**Hand-over after the visit: lead screw stepper for a desktop printer**

The customer builds low-priced resin and filament printers. A stepper motor with a separate screw and coupler lifts the platform today, and the coupler brings wobble and takes up height. They want a stepper motor whose shaft runs on as the lead screw. They need 100,000 a year, and price decides the order.

**What it fits**
- The face is NEMA 17: four M3 screws on a 31 mm square, each entering 4 mm, and a 22 mm locating hole.
- The bay is 43 mm wide and 55 mm deep behind the face. On one side the connector may stand out by 8 mm.
- Their nut is Tr8 x 2, right-handed and 20 mm long. It travels 200 mm, starting 10 mm above the face. The frame's top plate is at 250 mm.
- Firmware counts 0.01 mm per full step.
- They keep their cable: a six-way PH-type plug, 2.0 mm pitch, phase A on 1 and 4, phase B on 3 and 6.
- The driver gives 1.5 A a phase from 24 V.

**What it must do**
- Hold 200 N along the screw, either way. The platform's weight presses towards the motor, and there must be no end play under it.
- Give at least 0.4 N m of holding torque, so that enough is left at speed.
- Keep the platform up with the power off.
- Stand for hours with both phases at 1.5 A, in a 30 °C room. Their aluminium bracket warms by about 4 K per watt.
- Weigh no more than 0.5 kg.

It works indoors, in some dust. Users wipe the screw with alcohol; the machine keeps liquid off the motor.

Our maker builds small electric motors. Two limits: its thread roller can't form trapezoidal threads, and its lathes and grinders take no bought blanks, so anything bought must arrive finished.

# The design

**What the screw asks of the motor**

A 2 mm lead and 0.01 mm a step make 200 steps a turn, or 1.8 degrees. With a thread friction of 0.15 the screw is about 36% efficient, so lifting 200 N takes 200 x 0.002 / (2π x 0.36) = 0.18 N m. The 0.4 N m asked for leaves more than half for speed and acceleration.

The 200 N matters more to the bearings than to the magnetics. It comes both ways, but play is forbidden only under the weight, which pushes the screw into the motor.

**Two hundred steps in a 42 mm body**

A cheap can-type motor with a ring magnet would need 100 magnetic poles for this step. Round a 25 mm rotor each would be 0.79 mm wide, and most of the field would close between neighbours instead of crossing the gap. A hybrid motor gets the same step from punched teeth and one plain magnet, so I choose that.

The rotor has two cores of 50 teeth, offset by half a tooth pitch, with an axially magnetised ring between them. The stator has eight poles of six teeth. Poles stand 45 degrees apart, or 6.25 tooth pitches, so the two phases pull a quarter pitch apart.

The stack is 30 mm high, and each core 12 mm. The bore is 25 mm and the air gap 0.07 mm. At their usual sizes, fits and run-out take up to 0.03 mm of that. Rotor teeth are about 0.6 mm wide, more than the 0.5 mm sheet, so a die can punch them.

**A screw the shop can't make**

Cutting screw and shaft from one 13 mm bar would turn about 70% of the threaded length into chips. Running the bearings on 8 mm rolled rod is no better: with the 5.5 mm thread root cleaned away, about 5 mm of journal is left and nothing for a collar. The shop can't machine bought rod anyway.

So there are two pieces. The screw is bought as rolled stainless rod, 270 mm long, with one end ground to 7.7 mm. Stainless steel stands the alcohol and needs no plating. The shop turns a hollow stainless shaft with 10 mm journals and a 7.7 mm reamed bore. The screw stands on the cone at the bottom of the bore, so a push doesn't rely on the joint. One turn of laser seam through the shaft's 0.8 mm nose wall carries pull and torque. The seam is about 24 x 0.5 mm; 200 N and 0.45 N m put some 19 MPa on it.

**Thrust in one bearing, play out of both**

A strong spring against two loose bearings would hold a pull only if it pressed with more than 200 N all the time. The weight would then bring the rear bearing to 400 N, and a 6900 with 1.27 kN static capacity should see no more than a quarter of that, 317 N.

Instead the rear bearing is locked, by a circlip in its cap and another on the shaft's tail. The front one slides in its seat under a wave washer. Compressed 0.66 mm at 35 N/mm, the washer gives 23 N, in the same direction as the weight. The rear bearing then carries 223 N.

**Plates, stacked to height**

The plates are insulated electrical steel M400-50A from a progressive die. Half-sheared pegs lock each to the next, and the last plate of a pile has holes for them. Stator plates are turned a quarter turn from one to the next, which evens out the strip's thickness; one small edge notch per plate shows it.

Sixty plates of strip that is 0.01 mm too thick would make the stack 0.6 mm higher. Beside a rotor of true strip, that would take nearly all of the washer's 0.66 mm of compression. The die therefore adds or drops plates to hold the stack to 30 ±0.25 mm, and the rotor to 4 ±0.25 mm less. The washer then gives 14 to 32 N from this cause, without shims.

**Coils and their heat**

Each pole carries 39 turns of 0.355 mm copper, wound by needle through the 1.4 mm slot mouths. Four coils in series make 2.3 ohm, or 10 W for both phases when cold. Moulded glass-filled nylon insulators enter the slots from both ends, and varnish leads heat into the stack.

**Caps that also hold the connector**

Both caps are die-cast aluminium A380; at this volume a die costs less than cutting every pocket from bar. Drafted walls come from the die. Rim, spigot and bearing seat are then turned in one holding, because their concentricity guards the air gap.

Only the body's corners lie clear of the coils, so tie screws and mounting screws share the same four holes. M3 x 40 screws come from the rear and take 3.5 mm of the front cap's 8.5 mm threads. The mounting screws have the other 5 mm.

A small FR4 board turns the coil ends into the customer's pin order. It stands on two posts of the rear insulator, and its socket looks out through a notch in the rear cap, over a protecting ledge.

**Order of assembly**

1. Stack the plates, push in the insulators, wind and varnish.
2. Solder the socket to the board, stake the board on its pegs and solder the four wire ends.
3. Weld the screw into the shaft and straighten it to the journals.
4. Press on the rear core, glue on the magnet and press on the front core, with toothed nests setting the half pitch. Grind, wash and magnetise.
5. Add the nylon spacer and the front bearing over the screw. The 9.3 mm nose lets the 10 mm bearing pass the seam.
6. Lock the rear bearing in its cap, press in the rotor and fit the shaft circlip.
7. Lower the stator over the rotor, add washer and front cap, and tighten the four tie screws.

**Check against the brief**

- Face: met. M3 on a 31 mm square, 21.98 mm pilot. The mounting screws have 5 mm, and 4.25 mm with the longest tie screw in a low stack.
- Bay: met. The body is 42 mm square and 48 mm long; ledge and socket stand out 5.5 mm.
- Reach: met. The screw ends 240 mm above the face; the nut needs 230 mm and the top plate is at 250 mm.
- Thread and step: met. Tr8 x 2 right-handed, 0.01 mm.
- Cable and driver: met. Six pins in the order given; 1.5 A through 2.3 ohm needs 3.45 V of the 24 V.
- 200 N either way: met, and the design load is 260 N. Even at that, with the washer at an unlikely 43 N, the rear bearing sees 303 N of its 317 N. With the nut at the top of its travel, 226 mm of 5.5 mm core, held sideways by front bearing and nut, buckles at about 1.7 kN. A pull of 260 N puts 42 MPa on the 6.2 mm² shoulder of the shaft circlip's groove; 304 yields at about 200 MPa.
- No end play under the weight: met, since weight and washer push the same way.
- Holding torque: to be tested; the estimate is 0.44 N m.
- Holding with power off: to be tested with the customer's greased nut. The 5.2 degree helix holds by itself down to a friction of about 0.09.
- Heat: not met on paper at the connector; the rest is to be tested. With an estimated 1.3 K/W from winding to iron, the winding settles near 103 °C, far below the wire's class H. The connector is the weak point: warm coils draw 13.7 W, which brings the bracket alone to 30 + 4 x 13.7 = 85 °C, the usual limit of the PH type, and the motor is warmer still. A lower holding current or a cooler bracket must be agreed with the customer before release.
- Mass: met, 0.45 kg of the 0.5 kg allowed.
- Dust and alcohol: to be tested. The bearings are shielded and the screw is stainless, but dust can enter beside the socket.
- Price: not costed. As it decides the order, it must be worked out for 100,000 a year before release.

**Weak spots I accept**

- A net pull above the preload takes up about 0.3 mm of play in the bearing and circlip grooves.
- With every fit at its limit, the air gap may shrink to an estimated 0.02 mm on one side.
- Play in the shaft's bore can put the screw's tip 0.3 mm off centre, so every rotor needs straightening after welding. How much wobble may remain is still to be settled with the customer.
- On a plastic mount the winding would pass 160 °C, too hot for the nylon. The driver must lower the holding current there.
- Nothing seals the motor against liquid.

design.py (build123d, millimetres) builds the pieces and their assembly, and ends with product, the parts list, where each made piece names the folder of its shop programs. Its other words: bodies: what moves as one, the first standing still; joins: how the copies of a body hold; joints: a tree, each at 0 in the pose drawn; flexible: thin and springy; cables: drawn only; order: each copy with the way it comes from, and how far; show: about six seconds of the product at work; stands: false if it is held, hung or bolted down; mounted: what a wall, door or bench holds; set: formed after fitting; part_of: the larger machine; in_place: wound, tied or threaded where it sits; yearly: how many are made in a year; spec: the ratings, loads, sizes and flows of such a product.

FILE: design.py
from math import ceil, cos, radians, sin, sqrt, tan

from build123d import *


# Body. The mounting face is NEMA 17: four M3 holes on a 31 square, pilot 22 x 2
SIDE = 42
REAR_H, STACK_H, FRONT_H = 9.5, 30, 8.5
HOLE_PITCH, TAP_D, TAP_PITCH, SINK_D = 31, 3, 0.5, 3.5
PILOT_D, PILOT_H, PILOT_PLAY = 22, 2, 0.02
TIE_L, HEAD_D, HEAD_H, CROSS_L, CROSS_W = 40, 5.6, 2.4, 2.8, 0.8  # M3 tie screws to ISO 7045
BREAK = 0.3  # chamfer on turned edges

# Lead screw: rolled rod Tr8 x 2 to ISO 2904, one start, right-handed; class 7e, so the nut's flank play comes off the screw
SCREW_D, ROOT_D, LEAD, FLANK, ROOT_W = 8, 5.5, 2, 15, 0.64
SCREW_L, SCREW_OUT, TIP_CHAMFER = 270, 240, 1.3
END_PLAY, END_OVER = 0.02, 0.5  # rolled crests are 7.82 to 8, so at one end they are ground to f6 for the shaft's H7 bore

# Shaft. The screw stands in the cone at the bottom of its bore, and is laser-welded in its nose
JOURNAL_D, JOURNAL_TIGHT = 10, 0.005  # ground to k5
CORE_SEAT_D, CORE_TIGHT = 11, 0.06  # a straight knurl, whose crests are ground in one holding with the journals
SEAT_SHORT = 2  # the seat ends inside the front core, so that spacer and bearing can follow a short rotor
NOSE_D, NOSE_L = 9.3, 5  # holds one turn of seam, which stays a bead and two walls away from the journal
COLLAR_D, TAIL_L, LEAD_IN = 13, 2, 30
DRILL_D, DRILL_POINT, REAM_D, REAM_SHORT, CENTRE_L, CENTRE_POINT = 7.5, 140, 7.7, 0.5, 2, 60
GROOVE_W, GROOVE_DEPTH = 1.1, 0.2  # for a circlip to DIN 471, and as the wheel's run-out at the collar

# Stator
SHEET = 0.5
STACK_D, STACK_R = 50, 2  # circle that rounds the corners, and its blends
MARK_X, MARK_D = 3, 0.8  # one notch a plate shows how the plates are turned
BORE_D, SHOE_D, YOKE = 25, 29, 18.8  # the yoke is measured from the axis to its inner flats
POLES, POLE_TEETH, NECK_W, MOUTH_W, MOUTH_L, SLOT_R = 8, 6, 4, 1.4, 5, 0.3
GAP_W, GAP_DEPTH = 0.95, 0.7  # between two teeth
TIE_HOLE_D = 3.4
LOCK_D, LOCK_H, LOCK_TIGHT, LOCK_AT = 1.5, 0.25, 0.02, (11.3, 18.6)  # half-sheared interlocks

# Rotor
TEETH, CORE_H = 50, 12  # 1.8 degrees a step
CORE_LOCKS, CORE_LOCK_AT = 4, 8.5  # interlocks like the stator's
AIR_GAP = 0.07  # between the honed bore and the ground rotor; the play of spigots, seats and bearings takes 0.03 of it
MAGNET_D, MAGNET_H, RING_HOLE = 23, 2, 11.2
SPACER_D, SPACER_HOLE, SPACER_H = 13.6, 10.2, 1.5  # centred by the front journal

# Bearings. The rear one is locked in its cap and on the shaft and takes the thrust; the front one slides under the wave washer
BEARING_D, BEARING_H, INNER_RING_D, SHIELD_HOLE = 22, 6, 13.8, 14.3  # bearing 6900
BALL_CIRCLE, BALL_D, BALL_PLAY = 16, 3.2, 0.04
WASHER_D, WASHER_HOLE, WASHER_T, WASHER_H = 21.6, 17.8, 0.3, 1.4  # 2.06 high when free, so it presses with 23 N
CLIP_T, CLIP_GROOVE_D = 1, 23  # the cap's groove is to DIN 472
BORE_CLIP = {"back": -2.5, "lug": -4.2, "gap": 5.1, "hole": 2}  # DIN 472, 22 x 1; its widths run inward
SHAFT_CLIP = {"back": 1.8, "lug": 3.3, "gap": 2.4, "hole": 1.5}  # DIN 471, 10 x 1

# Caps
CORNER, CORNER_R, EDGE_R = 4, 1, 0.6
DRAFT_OUT = 1.5
DRAFT_IN, CAST_R, STOCK = 3, 0.8, 0.3
FLOOR, RECESS, RECESS_R = 1.6, 19.4, 1.5  # octagonal room for the coil ends
SPIGOT_H, SPIGOT_PLAY, UNDERCUT = 1.3, 0.02, 0.2  # centres the cap in the stator
SEAT_D = BEARING_D + 0.01  # H7
REAR_SEAT, REAR_HOLE_D, FRONT_HOLE_D = 2.2, 18, 10  # the rear seat's floor, and room in it for circlip pliers
HEAD_HOLE_D, HEAD_DEPTH, PAD_D, PAD_H = 6.2, 3, 8.4, 3  # the tie screws engage 3.5 and leave 5 for the mounting screws
LEDGE_W, LEDGE_H, LEDGE_Y, LEDGE_R, NOTCH_W, NOTCH_R = 16.4, 2.2, -26.5, 1.5, 18, 1.3
POCKET_W, POCKET_Y = 24.4, -12  # room for the board
WELL_W, WELL_L, WELL_Y, WELL_FLOOR = 14.6, 8, -18.7, 1  # room for the solder joints

# Insulators and coils
WALL, DRAFT, SLEEVE_PLAY, SLEEVE_L, RIM_H = 0.8, 0.6, 0.1, 14.7, 4
POST_D, PEG_D, PEG_AT, STAKE_D, STAKE_H, BRACE_H = 2.2, 1.6, (9.75, -17.2), 2.5, 0.4, 1.5
WIRE_D, TURNS, LAYERS = 0.39, 6, 7  # 0.355 copper with its enamel, in nested layers of six and five turns
WIRE_STEP = 15  # degrees in which a link rises off its coil
COIL_AT, COIL_W, COIL_L, COIL_R = 15.4, 6.2, 31.8, 0.4  # inside of the winding

# Board and socket. The socket takes a PH-type plug: six ways at 2.0 pitch
BOARD_W, BOARD_T, BOARD_Z = 14.6, 1, 2.5
EAR_R, BOARD_Y, BOARD_R = 1.55, -13.5, 0.6  # the cap stops the board 0.3 beyond its ears and its inner edge
PAD_Y, PAD_HOLE, PIN_HOLE, PEG_HOLE = -16.6, 0.7, 0.75, 1.8
SOCKET_W, SOCKET_L, SOCKET_H = 13.9, 6, 5.8
CHEEK_W, CHEEK_L = 0.7, 1.6  # the side walls run on past the pins, as on a JST S6B-PH-K
PLUG_W, PLUG_H, PLUG_Z = 12.8, 3.5, 1.4
LATCH_W, SLIT_W, SLIT_PITCH = 8.4, 0.6, 11.6
PINS, PIN_PITCH, PIN_W, PIN_Z = 6, 2, 0.5, 3.7
PLUG_L, LATCH_L, PIN_BACK = 4.8, 3, 1.5  # depths
PIN_TAIL = 0.5  # under the board: the tails are cropped before soldering, and end 1 clear of the cap
PHASE_PINS, PHASE_VOLTS, PHASE_OHMS = {"A": (1, 4), "B": (3, 6)}, 3.45, 2.3  # 1.5 A a phase

TOOTH_ANGLE = 360 / TEETH
POLE_ANGLE = 360 / POLES
PLATES, CORE_PLATES = round(STACK_H / SHEET), round(CORE_H / SHEET)
FRONT_Z = REAR_H + STACK_H
FACE_Z = FRONT_Z + FRONT_H
MIDDLE_Z = REAR_H + STACK_H / 2
ROTOR_H = 2 * CORE_H + MAGNET_H
ROTOR_Z = MIDDLE_Z - ROTOR_H / 2
BEARING_Z = (REAR_SEAT, ROTOR_Z + ROTOR_H + SPACER_H)
SHOULDER_Z = REAR_SEAT + BEARING_H
WASHER_Z = BEARING_Z[1] + BEARING_H
SCREW_Z = FACE_Z + SCREW_OUT - SCREW_L
FRONT_SEAT = FACE_Z - WASHER_Z - WASHER_H  # the seat's floor, from the mounting face
COLLAR_H, JOURNAL_END = ROTOR_Z - SHOULDER_Z, WASHER_Z - SHOULDER_Z  # along the shaft, from its shoulder
SEAT_END, NOSE_END, TAIL_END = COLLAR_H + ROTOR_H - SEAT_SHORT, JOURNAL_END + NOSE_L, -BEARING_H - TAIL_L
END_L = SHOULDER_Z + NOSE_END + END_OVER - SCREW_Z  # the screw's ground end runs on past the nose
SPIGOT_D = BORE_D - SPIGOT_PLAY
COIL_BUILD = WIRE_D * (1 + (LAYERS - 1) * sin(radians(60)))
PIN_Y = LEDGE_Y + SOCKET_L + PIN_W / 2
PIN_X = [(n - (PINS - 1) / 2) * PIN_PITCH for n in range(PINS)]
PAD_X = {pin: PIN_X[pin - 1] for pins in PHASE_PINS.values() for pin in pins}
PEGS = [(side * PEG_AT[0], PEG_AT[1]) for side in (-1, 1)]
TIES = [(x * HOLE_PITCH / 2, y * HOLE_PITCH / 2) for x in (-1, 1) for y in (-1, 1)]
LOCKS = [(x * a, y * b) for a, b in (LOCK_AT, LOCK_AT[::-1]) for x in (-1, 1) for y in (-1, 1)]
ROTOR_LOCKS = [at.position for at in PolarLocations(CORE_LOCK_AT, CORE_LOCKS)]
ON_FLOOR = (Align.CENTER, Align.CENTER, Align.MIN)


def slope(height, angle):
    return height * tan(radians(angle))


def turned(*points):
    """A solid of revolution about z, from (radius, z) corners."""
    with BuildPart() as solid:
        with BuildSketch(Plane.XZ):
            Polygon(*points, align=None)
        revolve(axis=Axis.Z)
    return solid.part


def octagon(flats):
    with BuildSketch() as shape:
        RegularPolygon(flats, POLES, major_radius=False, rotation=POLE_ANGLE / 2)
    return shape.sketch


def make_lead_screw():
    crest, root = SCREW_D / 2, ROOT_D / 2
    start = Plane.XZ.shift_origin((0, 0, -LEAD))
    with BuildPart() as groove:
        with BuildSketch(start):
            top = ROOT_W / 2 + slope(crest + BREAK - root, FLANK)
            Polygon((root, -ROOT_W / 2), (crest + BREAK, -top), (crest + BREAK, top), (root, ROOT_W / 2), align=None)
        sweep(path=Edge.make_helix(LEAD, LEAD, root, center=start.origin), is_frenet=True)
    with BuildPart() as screw:
        Cylinder(crest, SCREW_L, align=ON_FLOOR)
        chamfer(screw.edges().filter_by(GeomType.CIRCLE), TIP_CHAMFER)
        add(ring(SCREW_D, REAM_D - END_PLAY, END_L), mode=Mode.SUBTRACT)
        with Locations(*[(0, 0, n * LEAD) for n in range(SCREW_L // LEAD + 3)]):
            add(groove.part, mode=Mode.SUBTRACT)
    return screw.part


def lead_in(large, small):
    """The length of the cone between two diameters."""
    return slope((large - small) / 2, 90 - LEAD_IN)


def drill_depths():
    """Where the drill's point and its full diameter end, along the shaft, for the screw's end to seat in the cone."""
    point = SCREW_Z - SHOULDER_Z - slope(SCREW_D / 2 - TIP_CHAMFER, 90 - DRILL_POINT / 2)
    return point, point + slope(DRILL_D / 2, 90 - DRILL_POINT / 2)


def make_shaft():
    """z = 0 is the shoulder that stands on the rear bearing."""
    journal, seat, collar, nose = (JOURNAL_D + JOURNAL_TIGHT) / 2, (CORE_SEAT_D + CORE_TIGHT) / 2, COLLAR_D / 2, NOSE_D / 2
    point, drilled = drill_depths()
    with BuildPart() as shaft:
        add(turned((0, TAIL_END + CENTRE_L), (slope(CENTRE_L, CENTRE_POINT / 2), TAIL_END), (journal - BREAK, TAIL_END),
                   (journal, TAIL_END + BREAK), (journal, 0), (collar - BREAK, 0), (collar, BREAK), (collar, COLLAR_H),
                   (seat, COLLAR_H), (seat, SEAT_END), (journal, SEAT_END + lead_in(CORE_SEAT_D, JOURNAL_D)), (journal, JOURNAL_END),
                   (nose, JOURNAL_END + lead_in(JOURNAL_D, NOSE_D)), (nose, NOSE_END), (0, NOSE_END)))
        add(turned((0, point), (DRILL_D / 2, drilled), (DRILL_D / 2, drilled + REAM_SHORT), (REAM_D / 2, drilled + REAM_SHORT),
                   (REAM_D / 2, NOSE_END), (0, NOSE_END)), mode=Mode.SUBTRACT)
        for diameter, z in ((JOURNAL_D, -BEARING_H - GROOVE_W), (JOURNAL_D, -GROOVE_W), (CORE_SEAT_D, COLLAR_H)):
            with Locations((0, 0, z)):
                add(ring(COLLAR_D, diameter - 2 * GROOVE_DEPTH, GROOVE_W), mode=Mode.SUBTRACT)
    return shaft.part


def stator_outline():
    with BuildSketch() as outline:
        Rectangle(SIDE, SIDE)
        Circle(STACK_D / 2, mode=Mode.INTERSECT)
        fillet(outline.vertices(), STACK_R)
        with Locations((MARK_X, -SIDE / 2)):
            Circle(MARK_D / 2, mode=Mode.SUBTRACT)
    return outline.sketch


def winding_slots(inset=0):
    """The eight rooms between yoke, necks and pole shoes."""
    with BuildSketch() as slots:
        add(octagon(YOKE - inset))
        Circle(SHOE_D / 2 + inset, mode=Mode.SUBTRACT)
        with PolarLocations(SIDE / 2, POLES):
            Rectangle(SIDE / 2, NECK_W + 2 * inset, mode=Mode.SUBTRACT)
        fillet(slots.vertices(), SLOT_R)
    return slots.sketch


def slot_mouths(width=MOUTH_W):
    with BuildSketch() as mouths:
        with PolarLocations(SHOE_D / 2, POLES, start_angle=POLE_ANGLE / 2):
            Rectangle(MOUTH_L, width)
    return mouths.sketch


def stator_bore(stock=0):
    with BuildSketch() as bore:
        Circle(BORE_D / 2 - stock)
        add(slot_mouths())
        for gap in range(1, POLE_TEETH):
            with PolarLocations(BORE_D / 2, POLES, start_angle=(gap - POLE_TEETH / 2) * TOOTH_ANGLE):
                SlotOverall(2 * GAP_DEPTH, GAP_W)
    return bore.sketch


def make_stator_end_plate():
    """The last plate of the stack: it has holes for the pegs of the one below."""
    with BuildPart() as plate:
        with BuildSketch():
            add(stator_outline())
            add(winding_slots(), mode=Mode.SUBTRACT)
            add(stator_bore(), mode=Mode.SUBTRACT)
            with Locations(*TIES):
                Circle(TIE_HOLE_D / 2, mode=Mode.SUBTRACT)
            with Locations(*LOCKS):
                Circle(LOCK_D / 2, mode=Mode.SUBTRACT)
        extrude(amount=SHEET)
    return plate.part


def interlocked(end_plate, locks):
    """A plate with a half-sheared peg over a pit, wherever the end plate has a hole for one."""
    with BuildPart() as plate:
        add(end_plate)
        with Locations((0, 0, LOCK_H)), Locations(*locks):
            Cylinder((LOCK_D + LOCK_TIGHT) / 2, SHEET, align=ON_FLOOR)
    return plate.part


def make_stator_plate():
    return interlocked(make_stator_end_plate(), LOCKS)


def rotor_outline(stock=0):
    radius = BORE_D / 2 - AIR_GAP
    with BuildSketch() as outline:
        Circle(radius + stock)
        with PolarLocations(radius, TEETH):
            SlotOverall(2 * GAP_DEPTH, GAP_W, mode=Mode.SUBTRACT)
    return outline.sketch


def make_rotor_end_plate():
    """The last plate of a core: it has holes for the pegs of the one below."""
    with BuildPart() as plate:
        extrude(rotor_outline(), amount=SHEET)
        Hole(CORE_SEAT_D / 2)
        with Locations(*ROTOR_LOCKS):
            Hole(LOCK_D / 2)
    return plate.part


def make_rotor_plate():
    return interlocked(make_rotor_end_plate(), ROTOR_LOCKS)


def ring(outside, inside, height, edge=0):
    with BuildPart() as part:
        Cylinder(outside / 2, height, align=ON_FLOOR)
        Cylinder(inside / 2, height, align=ON_FLOOR, mode=Mode.SUBTRACT)
        if edge:
            chamfer(part.edges().filter_by(GeomType.CIRCLE).group_by(SortBy.RADIUS)[-1], edge)
    return part.part


def make_magnet():
    return ring(MAGNET_D, RING_HOLE, MAGNET_H, BREAK)


def make_spacer():
    return ring(SPACER_D, SPACER_HOLE, SPACER_H)


def make_inner_ring():
    with BuildPart() as inner:
        add(ring(INNER_RING_D, JOURNAL_D, BEARING_H))
        with Locations((0, 0, BEARING_H / 2)):
            Torus(BALL_CIRCLE / 2, BALL_D / 2)
    return inner.part


def make_outer_ring():
    """With its shields."""
    with BuildPart() as outer:
        add(ring(BEARING_D, SHIELD_HOLE, BEARING_H, BREAK))
        with Locations((0, 0, BEARING_H / 2)):
            Torus(BALL_CIRCLE / 2, (BALL_D + BALL_PLAY) / 2, mode=Mode.SUBTRACT)
    return outer.part


def make_wave_washer():
    wave = (WASHER_H - WASHER_T) / 2
    angles = [radians(a) for a in range(0, 360, 10)]  # three waves
    rims = [Edge.make_spline([(d / 2 * cos(a), d / 2 * sin(a), wave + wave * cos(3 * a)) for a in angles], periodic=True)
            for d in (WASHER_HOLE, WASHER_D)]
    with BuildPart() as washer:
        extrude(Face.make_surface_from_curves(*rims), amount=WASHER_T, dir=(0, 0, 1))
    return washer.part


def circlip(groove, back, lug, gap, hole):
    """Sprung into its groove, with its gap at -y. The ring thins from its back towards the lugs."""
    seat = groove / 2
    across, reach = gap / 2 + hole, seat + 0.55 * lug
    edges = sorted([(seat, 0), (seat + 0.8 * back, 0.2 * back)], reverse=True)
    with BuildPart() as clip:
        with BuildSketch():
            for (radius, y), mode in zip(edges, (Mode.ADD, Mode.SUBTRACT)):
                with Locations((0, y)):
                    Circle(radius, mode=mode)
            Rectangle(gap + 2 * hole, groove, align=(Align.CENTER, Align.MAX), mode=Mode.SUBTRACT)
            with Locations(*[(side * across, -sqrt(reach**2 - across**2)) for side in (-1, 1)]):
                Circle(0.45 * abs(lug))
                Circle(hole / 2, mode=Mode.SUBTRACT)
        extrude(amount=CLIP_T)
    return clip.part


def make_bore_circlip():
    return circlip(CLIP_GROOVE_D, **BORE_CLIP)


def make_shaft_circlip():
    return circlip(JOURNAL_D - 2 * GROOVE_DEPTH, **SHAFT_CLIP)


def make_tie_screw():
    with BuildPart() as screw:
        Cylinder(HEAD_D / 2, HEAD_H, align=ON_FLOOR)
        fillet(screw.edges().sort_by(Axis.Z)[-1], HEAD_H / 2)
        with Locations((0, 0, -TIE_L)):
            Cylinder(TAP_D / 2, TIE_L, align=ON_FLOOR)
        chamfer(screw.edges().sort_by(Axis.Z)[0], BREAK)
        with BuildSketch(Plane.XY.offset(HEAD_H)):
            Rectangle(CROSS_L, CROSS_W)
            Rectangle(CROSS_W, CROSS_L)
        extrude(amount=-CROSS_L / 2, mode=Mode.SUBTRACT)
    return screw.part


def cored(plan, top, floor):
    """A pocket as the die forms it: drafted, with a rounded floor."""
    with BuildPart() as pocket:
        extrude(plan.moved(Location((0, 0, top))), amount=floor - top, taper=DRAFT_IN)
        fillet(pocket.faces().sort_by(Axis.Z)[0].edges(), CAST_R)
    return pocket.part


def cap_plan():
    with BuildSketch() as plan:
        Rectangle(SIDE, SIDE)
        chamfer(plan.vertices(), CORNER)
        fillet(plan.vertices(), CORNER_R)
    return plan.sketch


def cap_shell(plan, recess, height, face):
    """A cap as cast, with its outer face at z = face and stock on the rim."""
    rim, top, boss = height + STOCK, height + SPIGOT_H, SPIGOT_D / 2 + STOCK
    with BuildPart() as shell:
        extrude(plan.moved(Location((0, 0, rim))), amount=face - rim, taper=DRAFT_OUT)
        fillet(shell.faces().sort_by(Axis.Z)[0].edges(), EDGE_R)
        add(recess, mode=Mode.SUBTRACT)
        add(turned((0, FLOOR), (boss + slope(top - FLOOR, DRAFT_IN), FLOOR), (boss, top), (0, top)))
        fillet(shell.edges(Select.LAST).filter_by(GeomType.CIRCLE).sort_by(Axis.Z)[0], CAST_R)
    return shell.part


def seat_core(height, seat, hole, end):
    """The stepped core through a cap's middle, with stock for the bearing seat."""
    top, floor = height + SPIGOT_H, seat + STOCK
    steps = [(SEAT_D / 2 - STOCK, top, floor), (hole / 2 + slope(floor - end, DRAFT_IN), floor, end)]
    with BuildPart() as core:
        add(turned((0, top), *[p for r, high, low in steps for p in ((r, high), (r - slope(high - low, DRAFT_IN), low))], (0, end)))
        fillet(core.edges().filter_by(GeomType.CIRCLE).group_by(SortBy.RADIUS)[-2], CAST_R)
    return core.part


def seat_cuts(height, seat):
    """Rim, spigot and bearing seat, which are turned in one holding."""
    top, spigot, bore = height + SPIGOT_H, SPIGOT_D / 2, SEAT_D / 2
    return [turned((spigot - BREAK, top), (spigot, top - BREAK), (spigot, height - UNDERCUT), (SHOE_D / 2, height - UNDERCUT),
                   (SHOE_D / 2, height), (SIDE, height), (SIDE, top)),
            turned((0, seat), (bore, seat), (bore, top - BREAK), (bore + BREAK, top), (0, top))]


def front_recess():
    with BuildSketch() as recess:
        add(octagon(RECESS))
        fillet(recess.vertices(), RECESS_R)
    return cored(recess.sketch, FRONT_H + STOCK, FLOOR)


def front_casting():
    pilot, end = PILOT_D / 2 + STOCK, -PILOT_H - STOCK
    with BuildPart() as casting:
        add(cap_shell(cap_plan(), front_recess(), FRONT_H, -STOCK))
        add(turned((0, end), (pilot, end), (pilot + slope(-end, DRAFT_IN), 0), (0, 0)))
        fillet(casting.edges(Select.LAST).filter_by(GeomType.CIRCLE).sort_by(Axis.Z)[-1], CAST_R)
        add(seat_core(FRONT_H, FRONT_SEAT, FRONT_HOLE_D, end), mode=Mode.SUBTRACT)
    return casting.part


def make_front_cap():
    """z = 0 is the mounting face."""
    pilot = (PILOT_D - PILOT_PLAY) / 2
    with BuildPart() as cap:
        add(front_casting())
        add(seat_cuts(FRONT_H, FRONT_SEAT), mode=Mode.SUBTRACT)
        add(turned((0, -PILOT_H), (pilot - BREAK, -PILOT_H), (pilot, BREAK - PILOT_H), (pilot, 0), (SIDE, 0),
                   (SIDE, -FRONT_H), (0, -FRONT_H)), mode=Mode.SUBTRACT)
        with Locations(*[Location(at, (180, 0, 0)) for at in TIES]):
            CounterSinkHole(TAP_D / 2, SINK_D / 2, counter_sink_angle=90)
    return cap.part


def rear_recesses():
    """Room for the coil ends and the board, the socket's notch, and a well under the solder joints."""
    with BuildSketch() as recess:
        add(octagon(RECESS))
        with Locations((0, (POCKET_Y - RECESS) / 2)):
            Rectangle(POCKET_W, POCKET_Y + RECESS)
        fillet(recess.vertices(), RECESS_R)
    rim = REAR_H + STOCK
    with BuildPart() as notch:
        with BuildSketch(Plane.XZ.offset(-PAD_Y)) as section:
            with Locations((0, rim)):
                Trapezoid(NOTCH_W, rim - LEDGE_H, 90 - DRAFT_IN, rotation=180, align=(Align.CENTER, Align.MIN))
                Rectangle(POCKET_W, SPIGOT_H, align=(Align.CENTER, Align.MIN))
            fillet(section.vertices().group_by(Axis.Y)[1].filter_by_position(Axis.X, -NOTCH_W / 2 - BREAK, NOTCH_W / 2 + BREAK), NOTCH_R)
            fillet(section.vertices().group_by(Axis.Y)[0], CAST_R)
        extrude(amount=NOTCH_W)
    with BuildSketch() as well:
        with Locations((0, WELL_Y)):
            RectangleRounded(WELL_W, WELL_L, RECESS_R)
    return [cored(recess.sketch, rim, FLOOR), notch.part, cored(well.sketch, rim, WELL_FLOOR)]

def rear_casting():
    recess, notch, well = rear_recesses()
    with BuildSketch() as plan:
        add(cap_plan())
        with Locations((0, LEDGE_Y / 2)):
            RectangleRounded(LEDGE_W, -LEDGE_Y, CORNER_R)
        fillet([v for v in plan.vertices() if abs(v.X) < NOTCH_W / 2 and abs(v.Y + SIDE / 2) < BREAK], LEDGE_R)
    with BuildPart() as casting:
        add(cap_shell(plan.sketch, recess, REAR_H, 0))
        with Locations(*[(x, y, FLOOR) for x, y in TIES]):
            Cone(PAD_D / 2, PAD_D / 2 - slope(PAD_H, DRAFT_IN), PAD_H, align=ON_FLOOR)
        with Locations(*TIES):
            Cone(HEAD_HOLE_D / 2 + slope(HEAD_DEPTH, DRAFT_IN), HEAD_HOLE_D / 2, HEAD_DEPTH, align=ON_FLOOR, mode=Mode.SUBTRACT)
        add([notch, well, seat_core(REAR_H, REAR_SEAT, REAR_HOLE_D, 0)], mode=Mode.SUBTRACT)
    return casting.part


def make_rear_cap():
    with BuildPart() as cap:
        add(rear_casting())
        add(seat_cuts(REAR_H, REAR_SEAT), mode=Mode.SUBTRACT)
        with Locations((0, 0, SHOULDER_Z)):
            Cylinder(CLIP_GROOVE_D / 2, GROOVE_W, align=ON_FLOOR, mode=Mode.SUBTRACT)
        with Locations(*TIES):
            Hole(TIE_HOLE_D / 2)
    return cap.part


def sleeves():
    with BuildPart() as solid:
        extrude(winding_slots(SLEEVE_PLAY), amount=-SLEEVE_L, taper=DRAFT)
    return solid.part


def make_front_insulator():
    """z = 0 lies on the end of the stack, and the sleeves line half the length of the slots."""
    liner, lean = SLEEVE_PLAY + WALL, slope(RIM_H, DRAFT)
    lip, top = SHOE_D / 2 - lean, Location((0, 0, RIM_H))
    with BuildPart() as frame:
        extrude(octagon(YOKE + lean), amount=RIM_H, taper=DRAFT)
        extrude(octagon(YOKE - WALL).moved(top), amount=WALL - RIM_H, taper=DRAFT, mode=Mode.SUBTRACT)
        add(turned((0, 0), (lip + WALL + 2 * lean, 0), (lip + WALL + lean, RIM_H), (0, RIM_H)))
        add(turned((0, 0), (lip, 0), (lip + lean, RIM_H), (0, RIM_H)), mode=Mode.SUBTRACT)
        add(sleeves())
        extrude(winding_slots(liner).moved(Location((0, 0, WALL))), amount=-WALL - SLEEVE_L, taper=DRAFT, mode=Mode.SUBTRACT)
        extrude(slot_mouths(MOUTH_W + 2 * slope(RIM_H + SLEEVE_L, DRAFT)).moved(top), amount=-RIM_H - SLEEVE_L, taper=DRAFT, mode=Mode.SUBTRACT)
    return frame.part


def make_rear_insulator(staked=True):
    """Two posts carry the board, on pegs that are heat-staked behind it. The rim rises between them and backs the socket's cheeks."""
    post = REAR_H - BOARD_Z - BOARD_T
    head_d, head_h = (STAKE_D, STAKE_H) if staked else (PEG_D, STAKE_H * (STAKE_D / PEG_D) ** 2)
    with BuildPart() as frame:
        add(make_front_insulator())
        with BuildSketch(Plane.XY.offset(RIM_H)):
            add(octagon(YOKE))
            add(octagon(YOKE - WALL), mode=Mode.SUBTRACT)
            Rectangle(2 * PEG_AT[0], SIDE, align=(Align.CENTER, Align.MAX), mode=Mode.INTERSECT)
        extrude(amount=BRACE_H)
        with Locations(*PEGS):
            Cone(POST_D / 2 + slope(post, DRAFT), POST_D / 2, post, align=ON_FLOOR)
            Cylinder(PEG_D / 2, post + BOARD_T, align=ON_FLOOR)
            with Locations((0, 0, post + BOARD_T)):
                Cylinder(head_d / 2, head_h, align=ON_FLOOR)
    return frame.part


def make_coil():
    """The envelope of 39 turns, 0.57 ohm; z runs outward along the pole."""
    with BuildPart() as coil:
        with BuildSketch():
            RectangleRounded(COIL_L + 2 * COIL_BUILD, COIL_W + 2 * COIL_BUILD, COIL_R + COIL_BUILD)
            RectangleRounded(COIL_L, COIL_W, COIL_R, mode=Mode.SUBTRACT)
        extrude(amount=TURNS * WIRE_D)
    return coil.part


def board_outline():
    with BuildSketch() as outline:
        with Locations((0, BOARD_Y)):
            Rectangle(BOARD_W, BOARD_Y - LEDGE_Y, align=(Align.CENTER, Align.MAX))
        with Locations((0, PEG_AT[1])):
            SlotCenterToCenter(2 * PEG_AT[0], 2 * EAR_R)
        fillet(outline.vertices().filter_by_position(Axis.X, -NOTCH_W / 2, NOTCH_W / 2), BOARD_R)
    return outline.sketch


def make_board():
    with BuildPart() as board:
        extrude(board_outline(), amount=BOARD_T)
        with Locations(*PEGS):
            Hole(PEG_HOLE / 2)
        with Locations(*[(x, PIN_Y) for x in PIN_X]):
            Hole(PIN_HOLE / 2)
        with Locations(*[(x, PAD_Y) for x in PAD_X.values()]):
            Hole(PAD_HOLE / 2)
    return board.part


def make_socket_pin():
    """y = 0 is the socket's mouth and z = 0 the top of the board."""
    with BuildPart() as pin:
        with BuildSketch(Plane.YZ):
            with Locations((SOCKET_L + PIN_W, PIN_Z + PIN_W / 2)):
                Rectangle(SOCKET_L + PIN_W - PIN_BACK, PIN_W, align=Align.MAX)
                Rectangle(PIN_W, PIN_Z + PIN_W / 2 + BOARD_T + PIN_TAIL, align=Align.MAX)
        extrude(amount=PIN_W / 2, both=True)
    return pin.part


def make_socket():
    at_mouth = (Align.CENTER, Align.MIN, Align.MIN)
    with BuildPart() as socket:
        Box(SOCKET_W, SOCKET_L, SOCKET_H, align=at_mouth)
        with Locations((0, SOCKET_L, 0)), GridLocations(SOCKET_W - CHEEK_W, 0, 2, 1):
            Box(CHEEK_W, CHEEK_L, SOCKET_H, align=at_mouth)
        fillet(socket.edges().filter_by(Axis.Y).group_by(SortBy.LENGTH)[-1], BREAK)
        with Locations((0, 0, PLUG_Z)):
            Box(PLUG_W, PLUG_L, PLUG_H, align=at_mouth, mode=Mode.SUBTRACT)
            Box(LATCH_W, LATCH_L, SOCKET_H, align=at_mouth, mode=Mode.SUBTRACT)
        with Locations((0, 0, SOCKET_H - SLIT_W)), GridLocations(SLIT_PITCH, 0, 2, 1):
            Box(SLIT_W, PLUG_L, SLIT_W, align=at_mouth, mode=Mode.SUBTRACT)
        with Locations(*[(x, 0, 0) for x in PIN_X]):
            add(make_socket_pin(), mode=Mode.SUBTRACT)
    return socket.part


def pole_angle(pole):
    """Pole 0 lies at the socket."""
    return pole * POLE_ANGLE - 90


def polar(radius, angle, z):
    return [radius * cos(radians(angle)), radius * sin(radians(angle)), z]


def wire(*points):
    return {"d": WIRE_D, "finish": "copper", "through": [["stator", at, way] for at, way in points]}


def phase_wires(first, radius, pins):
    """Four coils in series, joined start to start and finish to finish so that their poles alternate, and two leads."""
    end_z, down, up = MIDDLE_Z - COIL_L / 2 - COIL_BUILD, [0, 0, -1], [0, 0, 1]
    angles = [pole_angle(pole) for pole in range(first, POLES, 2)]
    pads = [([PAD_X[pin], PAD_Y, BOARD_Z + BOARD_T], down) for pin in pins]

    def end(angle, way):
        return polar(radius, angle, end_z), way

    def arc(start, stop):
        return [(polar(radius, a, end_z - 2 * WIRE_D), polar(1, a + 90, 0)) for a in range(int(start), int(stop), 2 * WIRE_STEP)]

    links = [wire(end(a, down), *arc(a + WIRE_STEP, b), end(b - WIRE_STEP / 2, up)) for a, b in zip(angles, angles[1:])]
    last = wire(end(angles[-1], down), *arc(angles[-1] + WIRE_STEP, pole_angle(POLES) - WIRE_STEP), pads[0])
    return [wire(end(angles[0] - WIRE_STEP / 2, down), pads[1]), *links, last]


if __name__ == "__main__":
    stator_plate, rotor_plate, rotor_end_plate, coil = make_stator_plate(), make_rotor_plate(), make_rotor_end_plate(), make_coil()
    inner_ring, outer_ring, tie_screw, socket_pin = make_inner_ring(), make_outer_ring(), make_tie_screw(), make_socket_pin()
    core_places = [Location((0, 0, ROTOR_Z + n * (CORE_H + MAGNET_H)), n * TOOTH_ANGLE / 2) for n in range(2)]
    assembly = Compound(children=[
        Location((0, 0, 0)) * make_rear_cap(),  # Rear cap
        Location((0, 0, FACE_Z), (0, 180, 0)) * make_front_cap(),  # Front cap
        *[Location((0, 0, REAR_H + n * SHEET), 90 * n) * stator_plate for n in range(PLATES - 1)],  # Stator plate
        Location((0, 0, FRONT_Z - SHEET), 90 * (PLATES - 1)) * make_stator_end_plate(),  # Stator end plate
        Location((0, 0, FRONT_Z)) * make_front_insulator(),  # Front insulator
        Location((0, 0, REAR_H), (0, 180, 0)) * make_rear_insulator(),  # Rear insulator
        *[Location((0, 0, MIDDLE_Z), pole_angle(n)) * Location((COIL_AT, 0, 0), (0, 90, 0)) * coil for n in range(POLES)],  # Coil
        Location((0, 0, BOARD_Z)) * make_board(),  # Board
        Location((0, LEDGE_Y, BOARD_Z + BOARD_T)) * make_socket(),  # Socket
        *[Location((x, LEDGE_Y, BOARD_Z + BOARD_T)) * socket_pin for x in PIN_X],  # Socket pin
        Location((0, 0, SHOULDER_Z)) * make_shaft(),  # Shaft
        Location((0, 0, SCREW_Z)) * make_lead_screw(),  # Lead screw
        *[at * Location((0, 0, n * SHEET)) * rotor_plate for at in core_places for n in range(CORE_PLATES - 1)],  # Rotor plate
        *[at * Location((0, 0, CORE_H - SHEET)) * rotor_end_plate for at in core_places],  # Rotor end plate
        Location((0, 0, ROTOR_Z + CORE_H)) * make_magnet(),  # Magnet
        Location((0, 0, ROTOR_Z + ROTOR_H)) * make_spacer(),  # Spacer
        *[Location((0, 0, z)) * inner_ring for z in BEARING_Z],  # Bearing inner ring
        *[Location((0, 0, z)) * outer_ring for z in BEARING_Z],  # Bearing outer ring
        Location((0, 0, SHOULDER_Z)) * make_bore_circlip(),  # Bore circlip
        Location((0, 0, REAR_SEAT - CLIP_T)) * make_shaft_circlip(),  # Shaft circlip
        Location((0, 0, WASHER_Z)) * make_wave_washer(),  # Wave washer
        *[Location((x, y, HEAD_DEPTH), (180, 0, 0)) * tie_screw for x, y in TIES],  # Tie screw
    ])


def copies(name, count):
    return [f"{name}-{n + 1}" for n in range(count)]


def put(names, way, travel):
    """One step for each copy, from above (1) or from below (-1)."""
    return [{"put": [name], "from": [0, 0, way], "travel": travel} for name in names]


stack = copies("Stator plate", PLATES - 1) + ["Stator end plate-1"]
plates = copies("Rotor plate", 2 * (CORE_PLATES - 1))
rear_core, front_core = plates[:CORE_PLATES - 1] + ["Rotor end plate-1"], plates[CORE_PLATES - 1:] + ["Rotor end plate-2"]
on_seat = rear_core[ceil(GROOVE_W / SHEET):] + front_core[:-ceil(SEAT_SHORT / SHEET)]  # the outer plates hold by their interlocks
coils, pins, ties = copies("Coil", POLES), copies("Socket pin", PINS), copies("Tie screw", len(TIES))
OVER_SCREW = FACE_Z + SCREW_OUT
PLATE_STEEL = "electrical steel M400-50A"  # EN 10106, with the mill's insulating coat on both faces
BEARING = "shielded ball bearing 6900-ZZ, 10 x 22 x 6"  # C0 1.27 kN: it bears 320 N along its axis
SOCKET = "PH-type socket, 6 pins at 2.0 mm, side entry, 2 A, tails cropped to 1.5"

product = {
    "name": "NEMA 17 stepper motor with Tr8 x 2 lead screw",
    "yearly": 100000,
    "part_of": "3D printer",
    "stands": False,
    "mounted": ["Front cap-1"],
    "pieces": {
        "Lead screw": {"bought": "rolled trapezoidal rod ISO 2904 Tr8 x 2, right-handed, 270 long, ends chamfered, one end ground to 7.7 f6 x 32.5",
                       "material": "stainless steel 304", "finish": "stainless steel"},
        "Shaft": {"folder": "shaft", "material": "stainless steel 304", "finish": "stainless steel"},
        "Front cap": {"folder": "front_cap", "material": "aluminium A380", "finish": "aluminium",
                      "threads": [{"male": False, "d": TAP_D, "pitch": TAP_PITCH, "from": [x, y, 0], "to": [x, y, FRONT_H]} for x, y in TIES]},
        "Rear cap": {"folder": "rear_cap", "material": "aluminium A380", "finish": "aluminium"},
        # A motor's plates come from one coil and are stacked to height, not to count: the dies add or drop plates to hold the stack
        # to 30 +-0.25 and the rotor to 4 +-0.25 less than its stack, so the wave washer needs no shim
        "Stator plate": {"folder": "stator_plate", "material": PLATE_STEEL, "finish": "blackened steel"},
        "Stator end plate": {"folder": "stator_end_plate", "material": PLATE_STEEL, "finish": "blackened steel"},
        "Rotor plate": {"folder": "rotor_plate", "material": PLATE_STEEL, "finish": "steel"},
        "Rotor end plate": {"folder": "rotor_end_plate", "material": PLATE_STEEL, "finish": "steel"},
        "Front insulator": {"folder": "front_insulator", "material": "PA6-GF30", "finish": "white plastic"},
        "Rear insulator": {"folder": "rear_insulator", "material": "PA6-GF30", "finish": "white plastic", "set": True},
        # Varnish fills the gaps between wire, liner and pole, and leads the heat into the stack
        "Coil": {"bought": "enamelled copper winding wire 0.355 mm, class H, 39 turns, 0.57 ohm, 1.5 A, 1.3 W",
                 "material": "copper wire", "finish": "copper", "grams": 2.9},
        "Spacer": {"folder": "spacer", "material": "PA6-GF30", "finish": "white plastic"},
        "Board": {"folder": "board", "material": "FR4", "finish": "green"},
        "Socket": {"bought": SOCKET, "material": "PA6", "finish": "white plastic", "grams": 0.4},
        "Socket pin": {"bought": SOCKET, "material": "brass", "finish": "tin", "grams": 0.02},
        "Magnet": {"bought": "ring magnet 23 x 11.2 x 2, neodymium N42SH, axial grain, supplied unmagnetised",
                   "material": "neodymium", "finish": "nickel", "grams": 4.7},
        "Bearing inner ring": {"bought": BEARING, "material": "bearing steel 100Cr6", "finish": "steel"},
        "Bearing outer ring": {"bought": BEARING, "material": "bearing steel 100Cr6", "finish": "steel"},
        "Bore circlip": {"bought": "bore circlip DIN 472 22 x 1, groove 23 x 1.1", "material": "spring steel",
                         "finish": "blackened steel", "grams": 1, "flexible": True},
        "Shaft circlip": {"bought": "shaft circlip DIN 471 10 x 1, groove 9.6 x 1.1", "material": "spring steel",
                          "finish": "blackened steel", "grams": 0.4, "flexible": True},
        "Wave washer": {"bought": "wave spring washer for a 22 mm bearing seat, 21.6 x 17.8 x 0.3, 35 N/mm", "material": "spring steel",
                        "finish": "blackened steel", "grams": 0.3, "flexible": True},
        "Tie screw": {"bought": "pan head screw ISO 7045 M3 x 40, cross recess, with thread-locking patch",
                      "material": "steel", "finish": "zinc steel", "grams": 2,
                      "threads": [{"male": True, "d": TAP_D, "pitch": TAP_PITCH, "from": [0, 0, 0], "to": [0, 0, -TIE_L]}]},
    },
    "bodies": {"stator": ["Rear cap-1"],
               "rotor": ["Shaft-1", "Lead screw-1", *rear_core, *front_core, "Magnet-1", "Spacer-1", "Shaft circlip-1",
                         *copies("Bearing inner ring", 2)]},
    "joins": [
        # The die presses each plate's pegs into the pits of the next
        *[[lower, upper, "crimp"] for pile in (stack, rear_core, front_core) for lower, upper in zip(pile, pile[1:])],
        *[[name, "Shaft-1", "press"] for name in on_seat + copies("Bearing inner ring", 2)],
        ["Magnet-1", "Shaft-1", "glue"],
        ["Lead screw-1", "Shaft-1", "weld"],  # by laser, 0.5 wide, through the nose's wall and along the last turn of the ground crest
        *[[name, f"{end} insulator-1", "tie"] for name in coils for end in ("Front", "Rear")],
        *[[name, "Board-1", "solder"] for name in pins],
        ["Rear insulator-1", "Board-1", "stake"],
    ],
    "joints": [{"name": "rotor", "type": "hinge", "on": "stator", "moves": "rotor", "at": [0, 0, MIDDLE_Z], "axis": [0, 0, 1]}],
    "cables": phase_wires(0, COIL_AT + 2 * WIRE_D, PHASE_PINS["A"]) + phase_wires(1, COIL_AT + 4 * WIRE_D, PHASE_PINS["B"]),
    "order": [
        {"group": "terminal", "steps": [{"put": ["Board-1"]}, {"put": ["Socket-1", *pins], "from": [0, 0, 1], "travel": 10}]},
        *[{"group": name, "steps": [{"put": pile[:1]}, *put(pile[1:], 1, 2)]}  # stacked in the die, not by hand
          for name, pile in (("stack", stack), ("rear core", rear_core), ("front core", front_core))],
        {"group": "wound stator", "steps": [
            {"put": ["@stack"]},
            *put(["Front insulator-1"], 1, 20), *put(["Rear insulator-1"], -1, 20),
            {"put": coils, "in_place": "wound"},
            *put(["@terminal"], -1, 10)]},
        {"group": "rotor", "steps": [
            {"put": ["Shaft-1"]},
            *put(["Lead screw-1"], 1, 35),  # welded, then straightened to the journals
            *put(["@rear core", "Magnet-1", "@front core"], 1, OVER_SCREW),  # toothed nests in the press set the cores half a pitch apart
            *put(["Spacer-1"], 1, OVER_SCREW),  # the rotor is ground, washed and magnetised before the spacer or a bearing goes on
            {"put": ["Bearing inner ring-2", "Bearing outer ring-2"], "from": [0, 0, 1], "travel": OVER_SCREW}]},
        {"put": ["Rear cap-1"]},
        {"put": ["Bearing inner ring-1", "Bearing outer ring-1"], "from": [0, 0, 1], "travel": 10},
        *put(["Bore circlip-1", "@rotor"], 1, 15),  # an anvil through the cap's hole backs the inner ring
        *put(["Shaft circlip-1"], -1, 5),
        *put(["@wound stator", "Wave washer-1"], 1, OVER_SCREW),
        *put(["Front cap-1"], 1, OVER_SCREW),
        {"put": ties, "from": [0, 0, -1], "travel": 45},
    ],
    "show": [{"move": {"rotor": 1440}, "seconds": 3, "steady": True}, {"move": {"rotor": 0}, "seconds": 3, "steady": True}],
    # Rated 3.45 V and 1.5 A a phase, on a metal bracket; the machine's driver chops this from 12 or 24 V
    "spec": {"size": [SIDE, SIDE / 2 - LEDGE_Y, FACE_Z + SCREW_OUT], "grams": 450, "mates": [["Front cap-1", "NEMA 17"]],
             "volts": PHASE_VOLTS, "watts": 10,
             "loads": [{"joint": "rotor", "newton_metres": 0.45},
                       *[{"on": "Lead screw-1", "newtons": 260, "way": [0, 0, way], "at": [0, 0, 150]} for way in (-1, 1)]]},
}
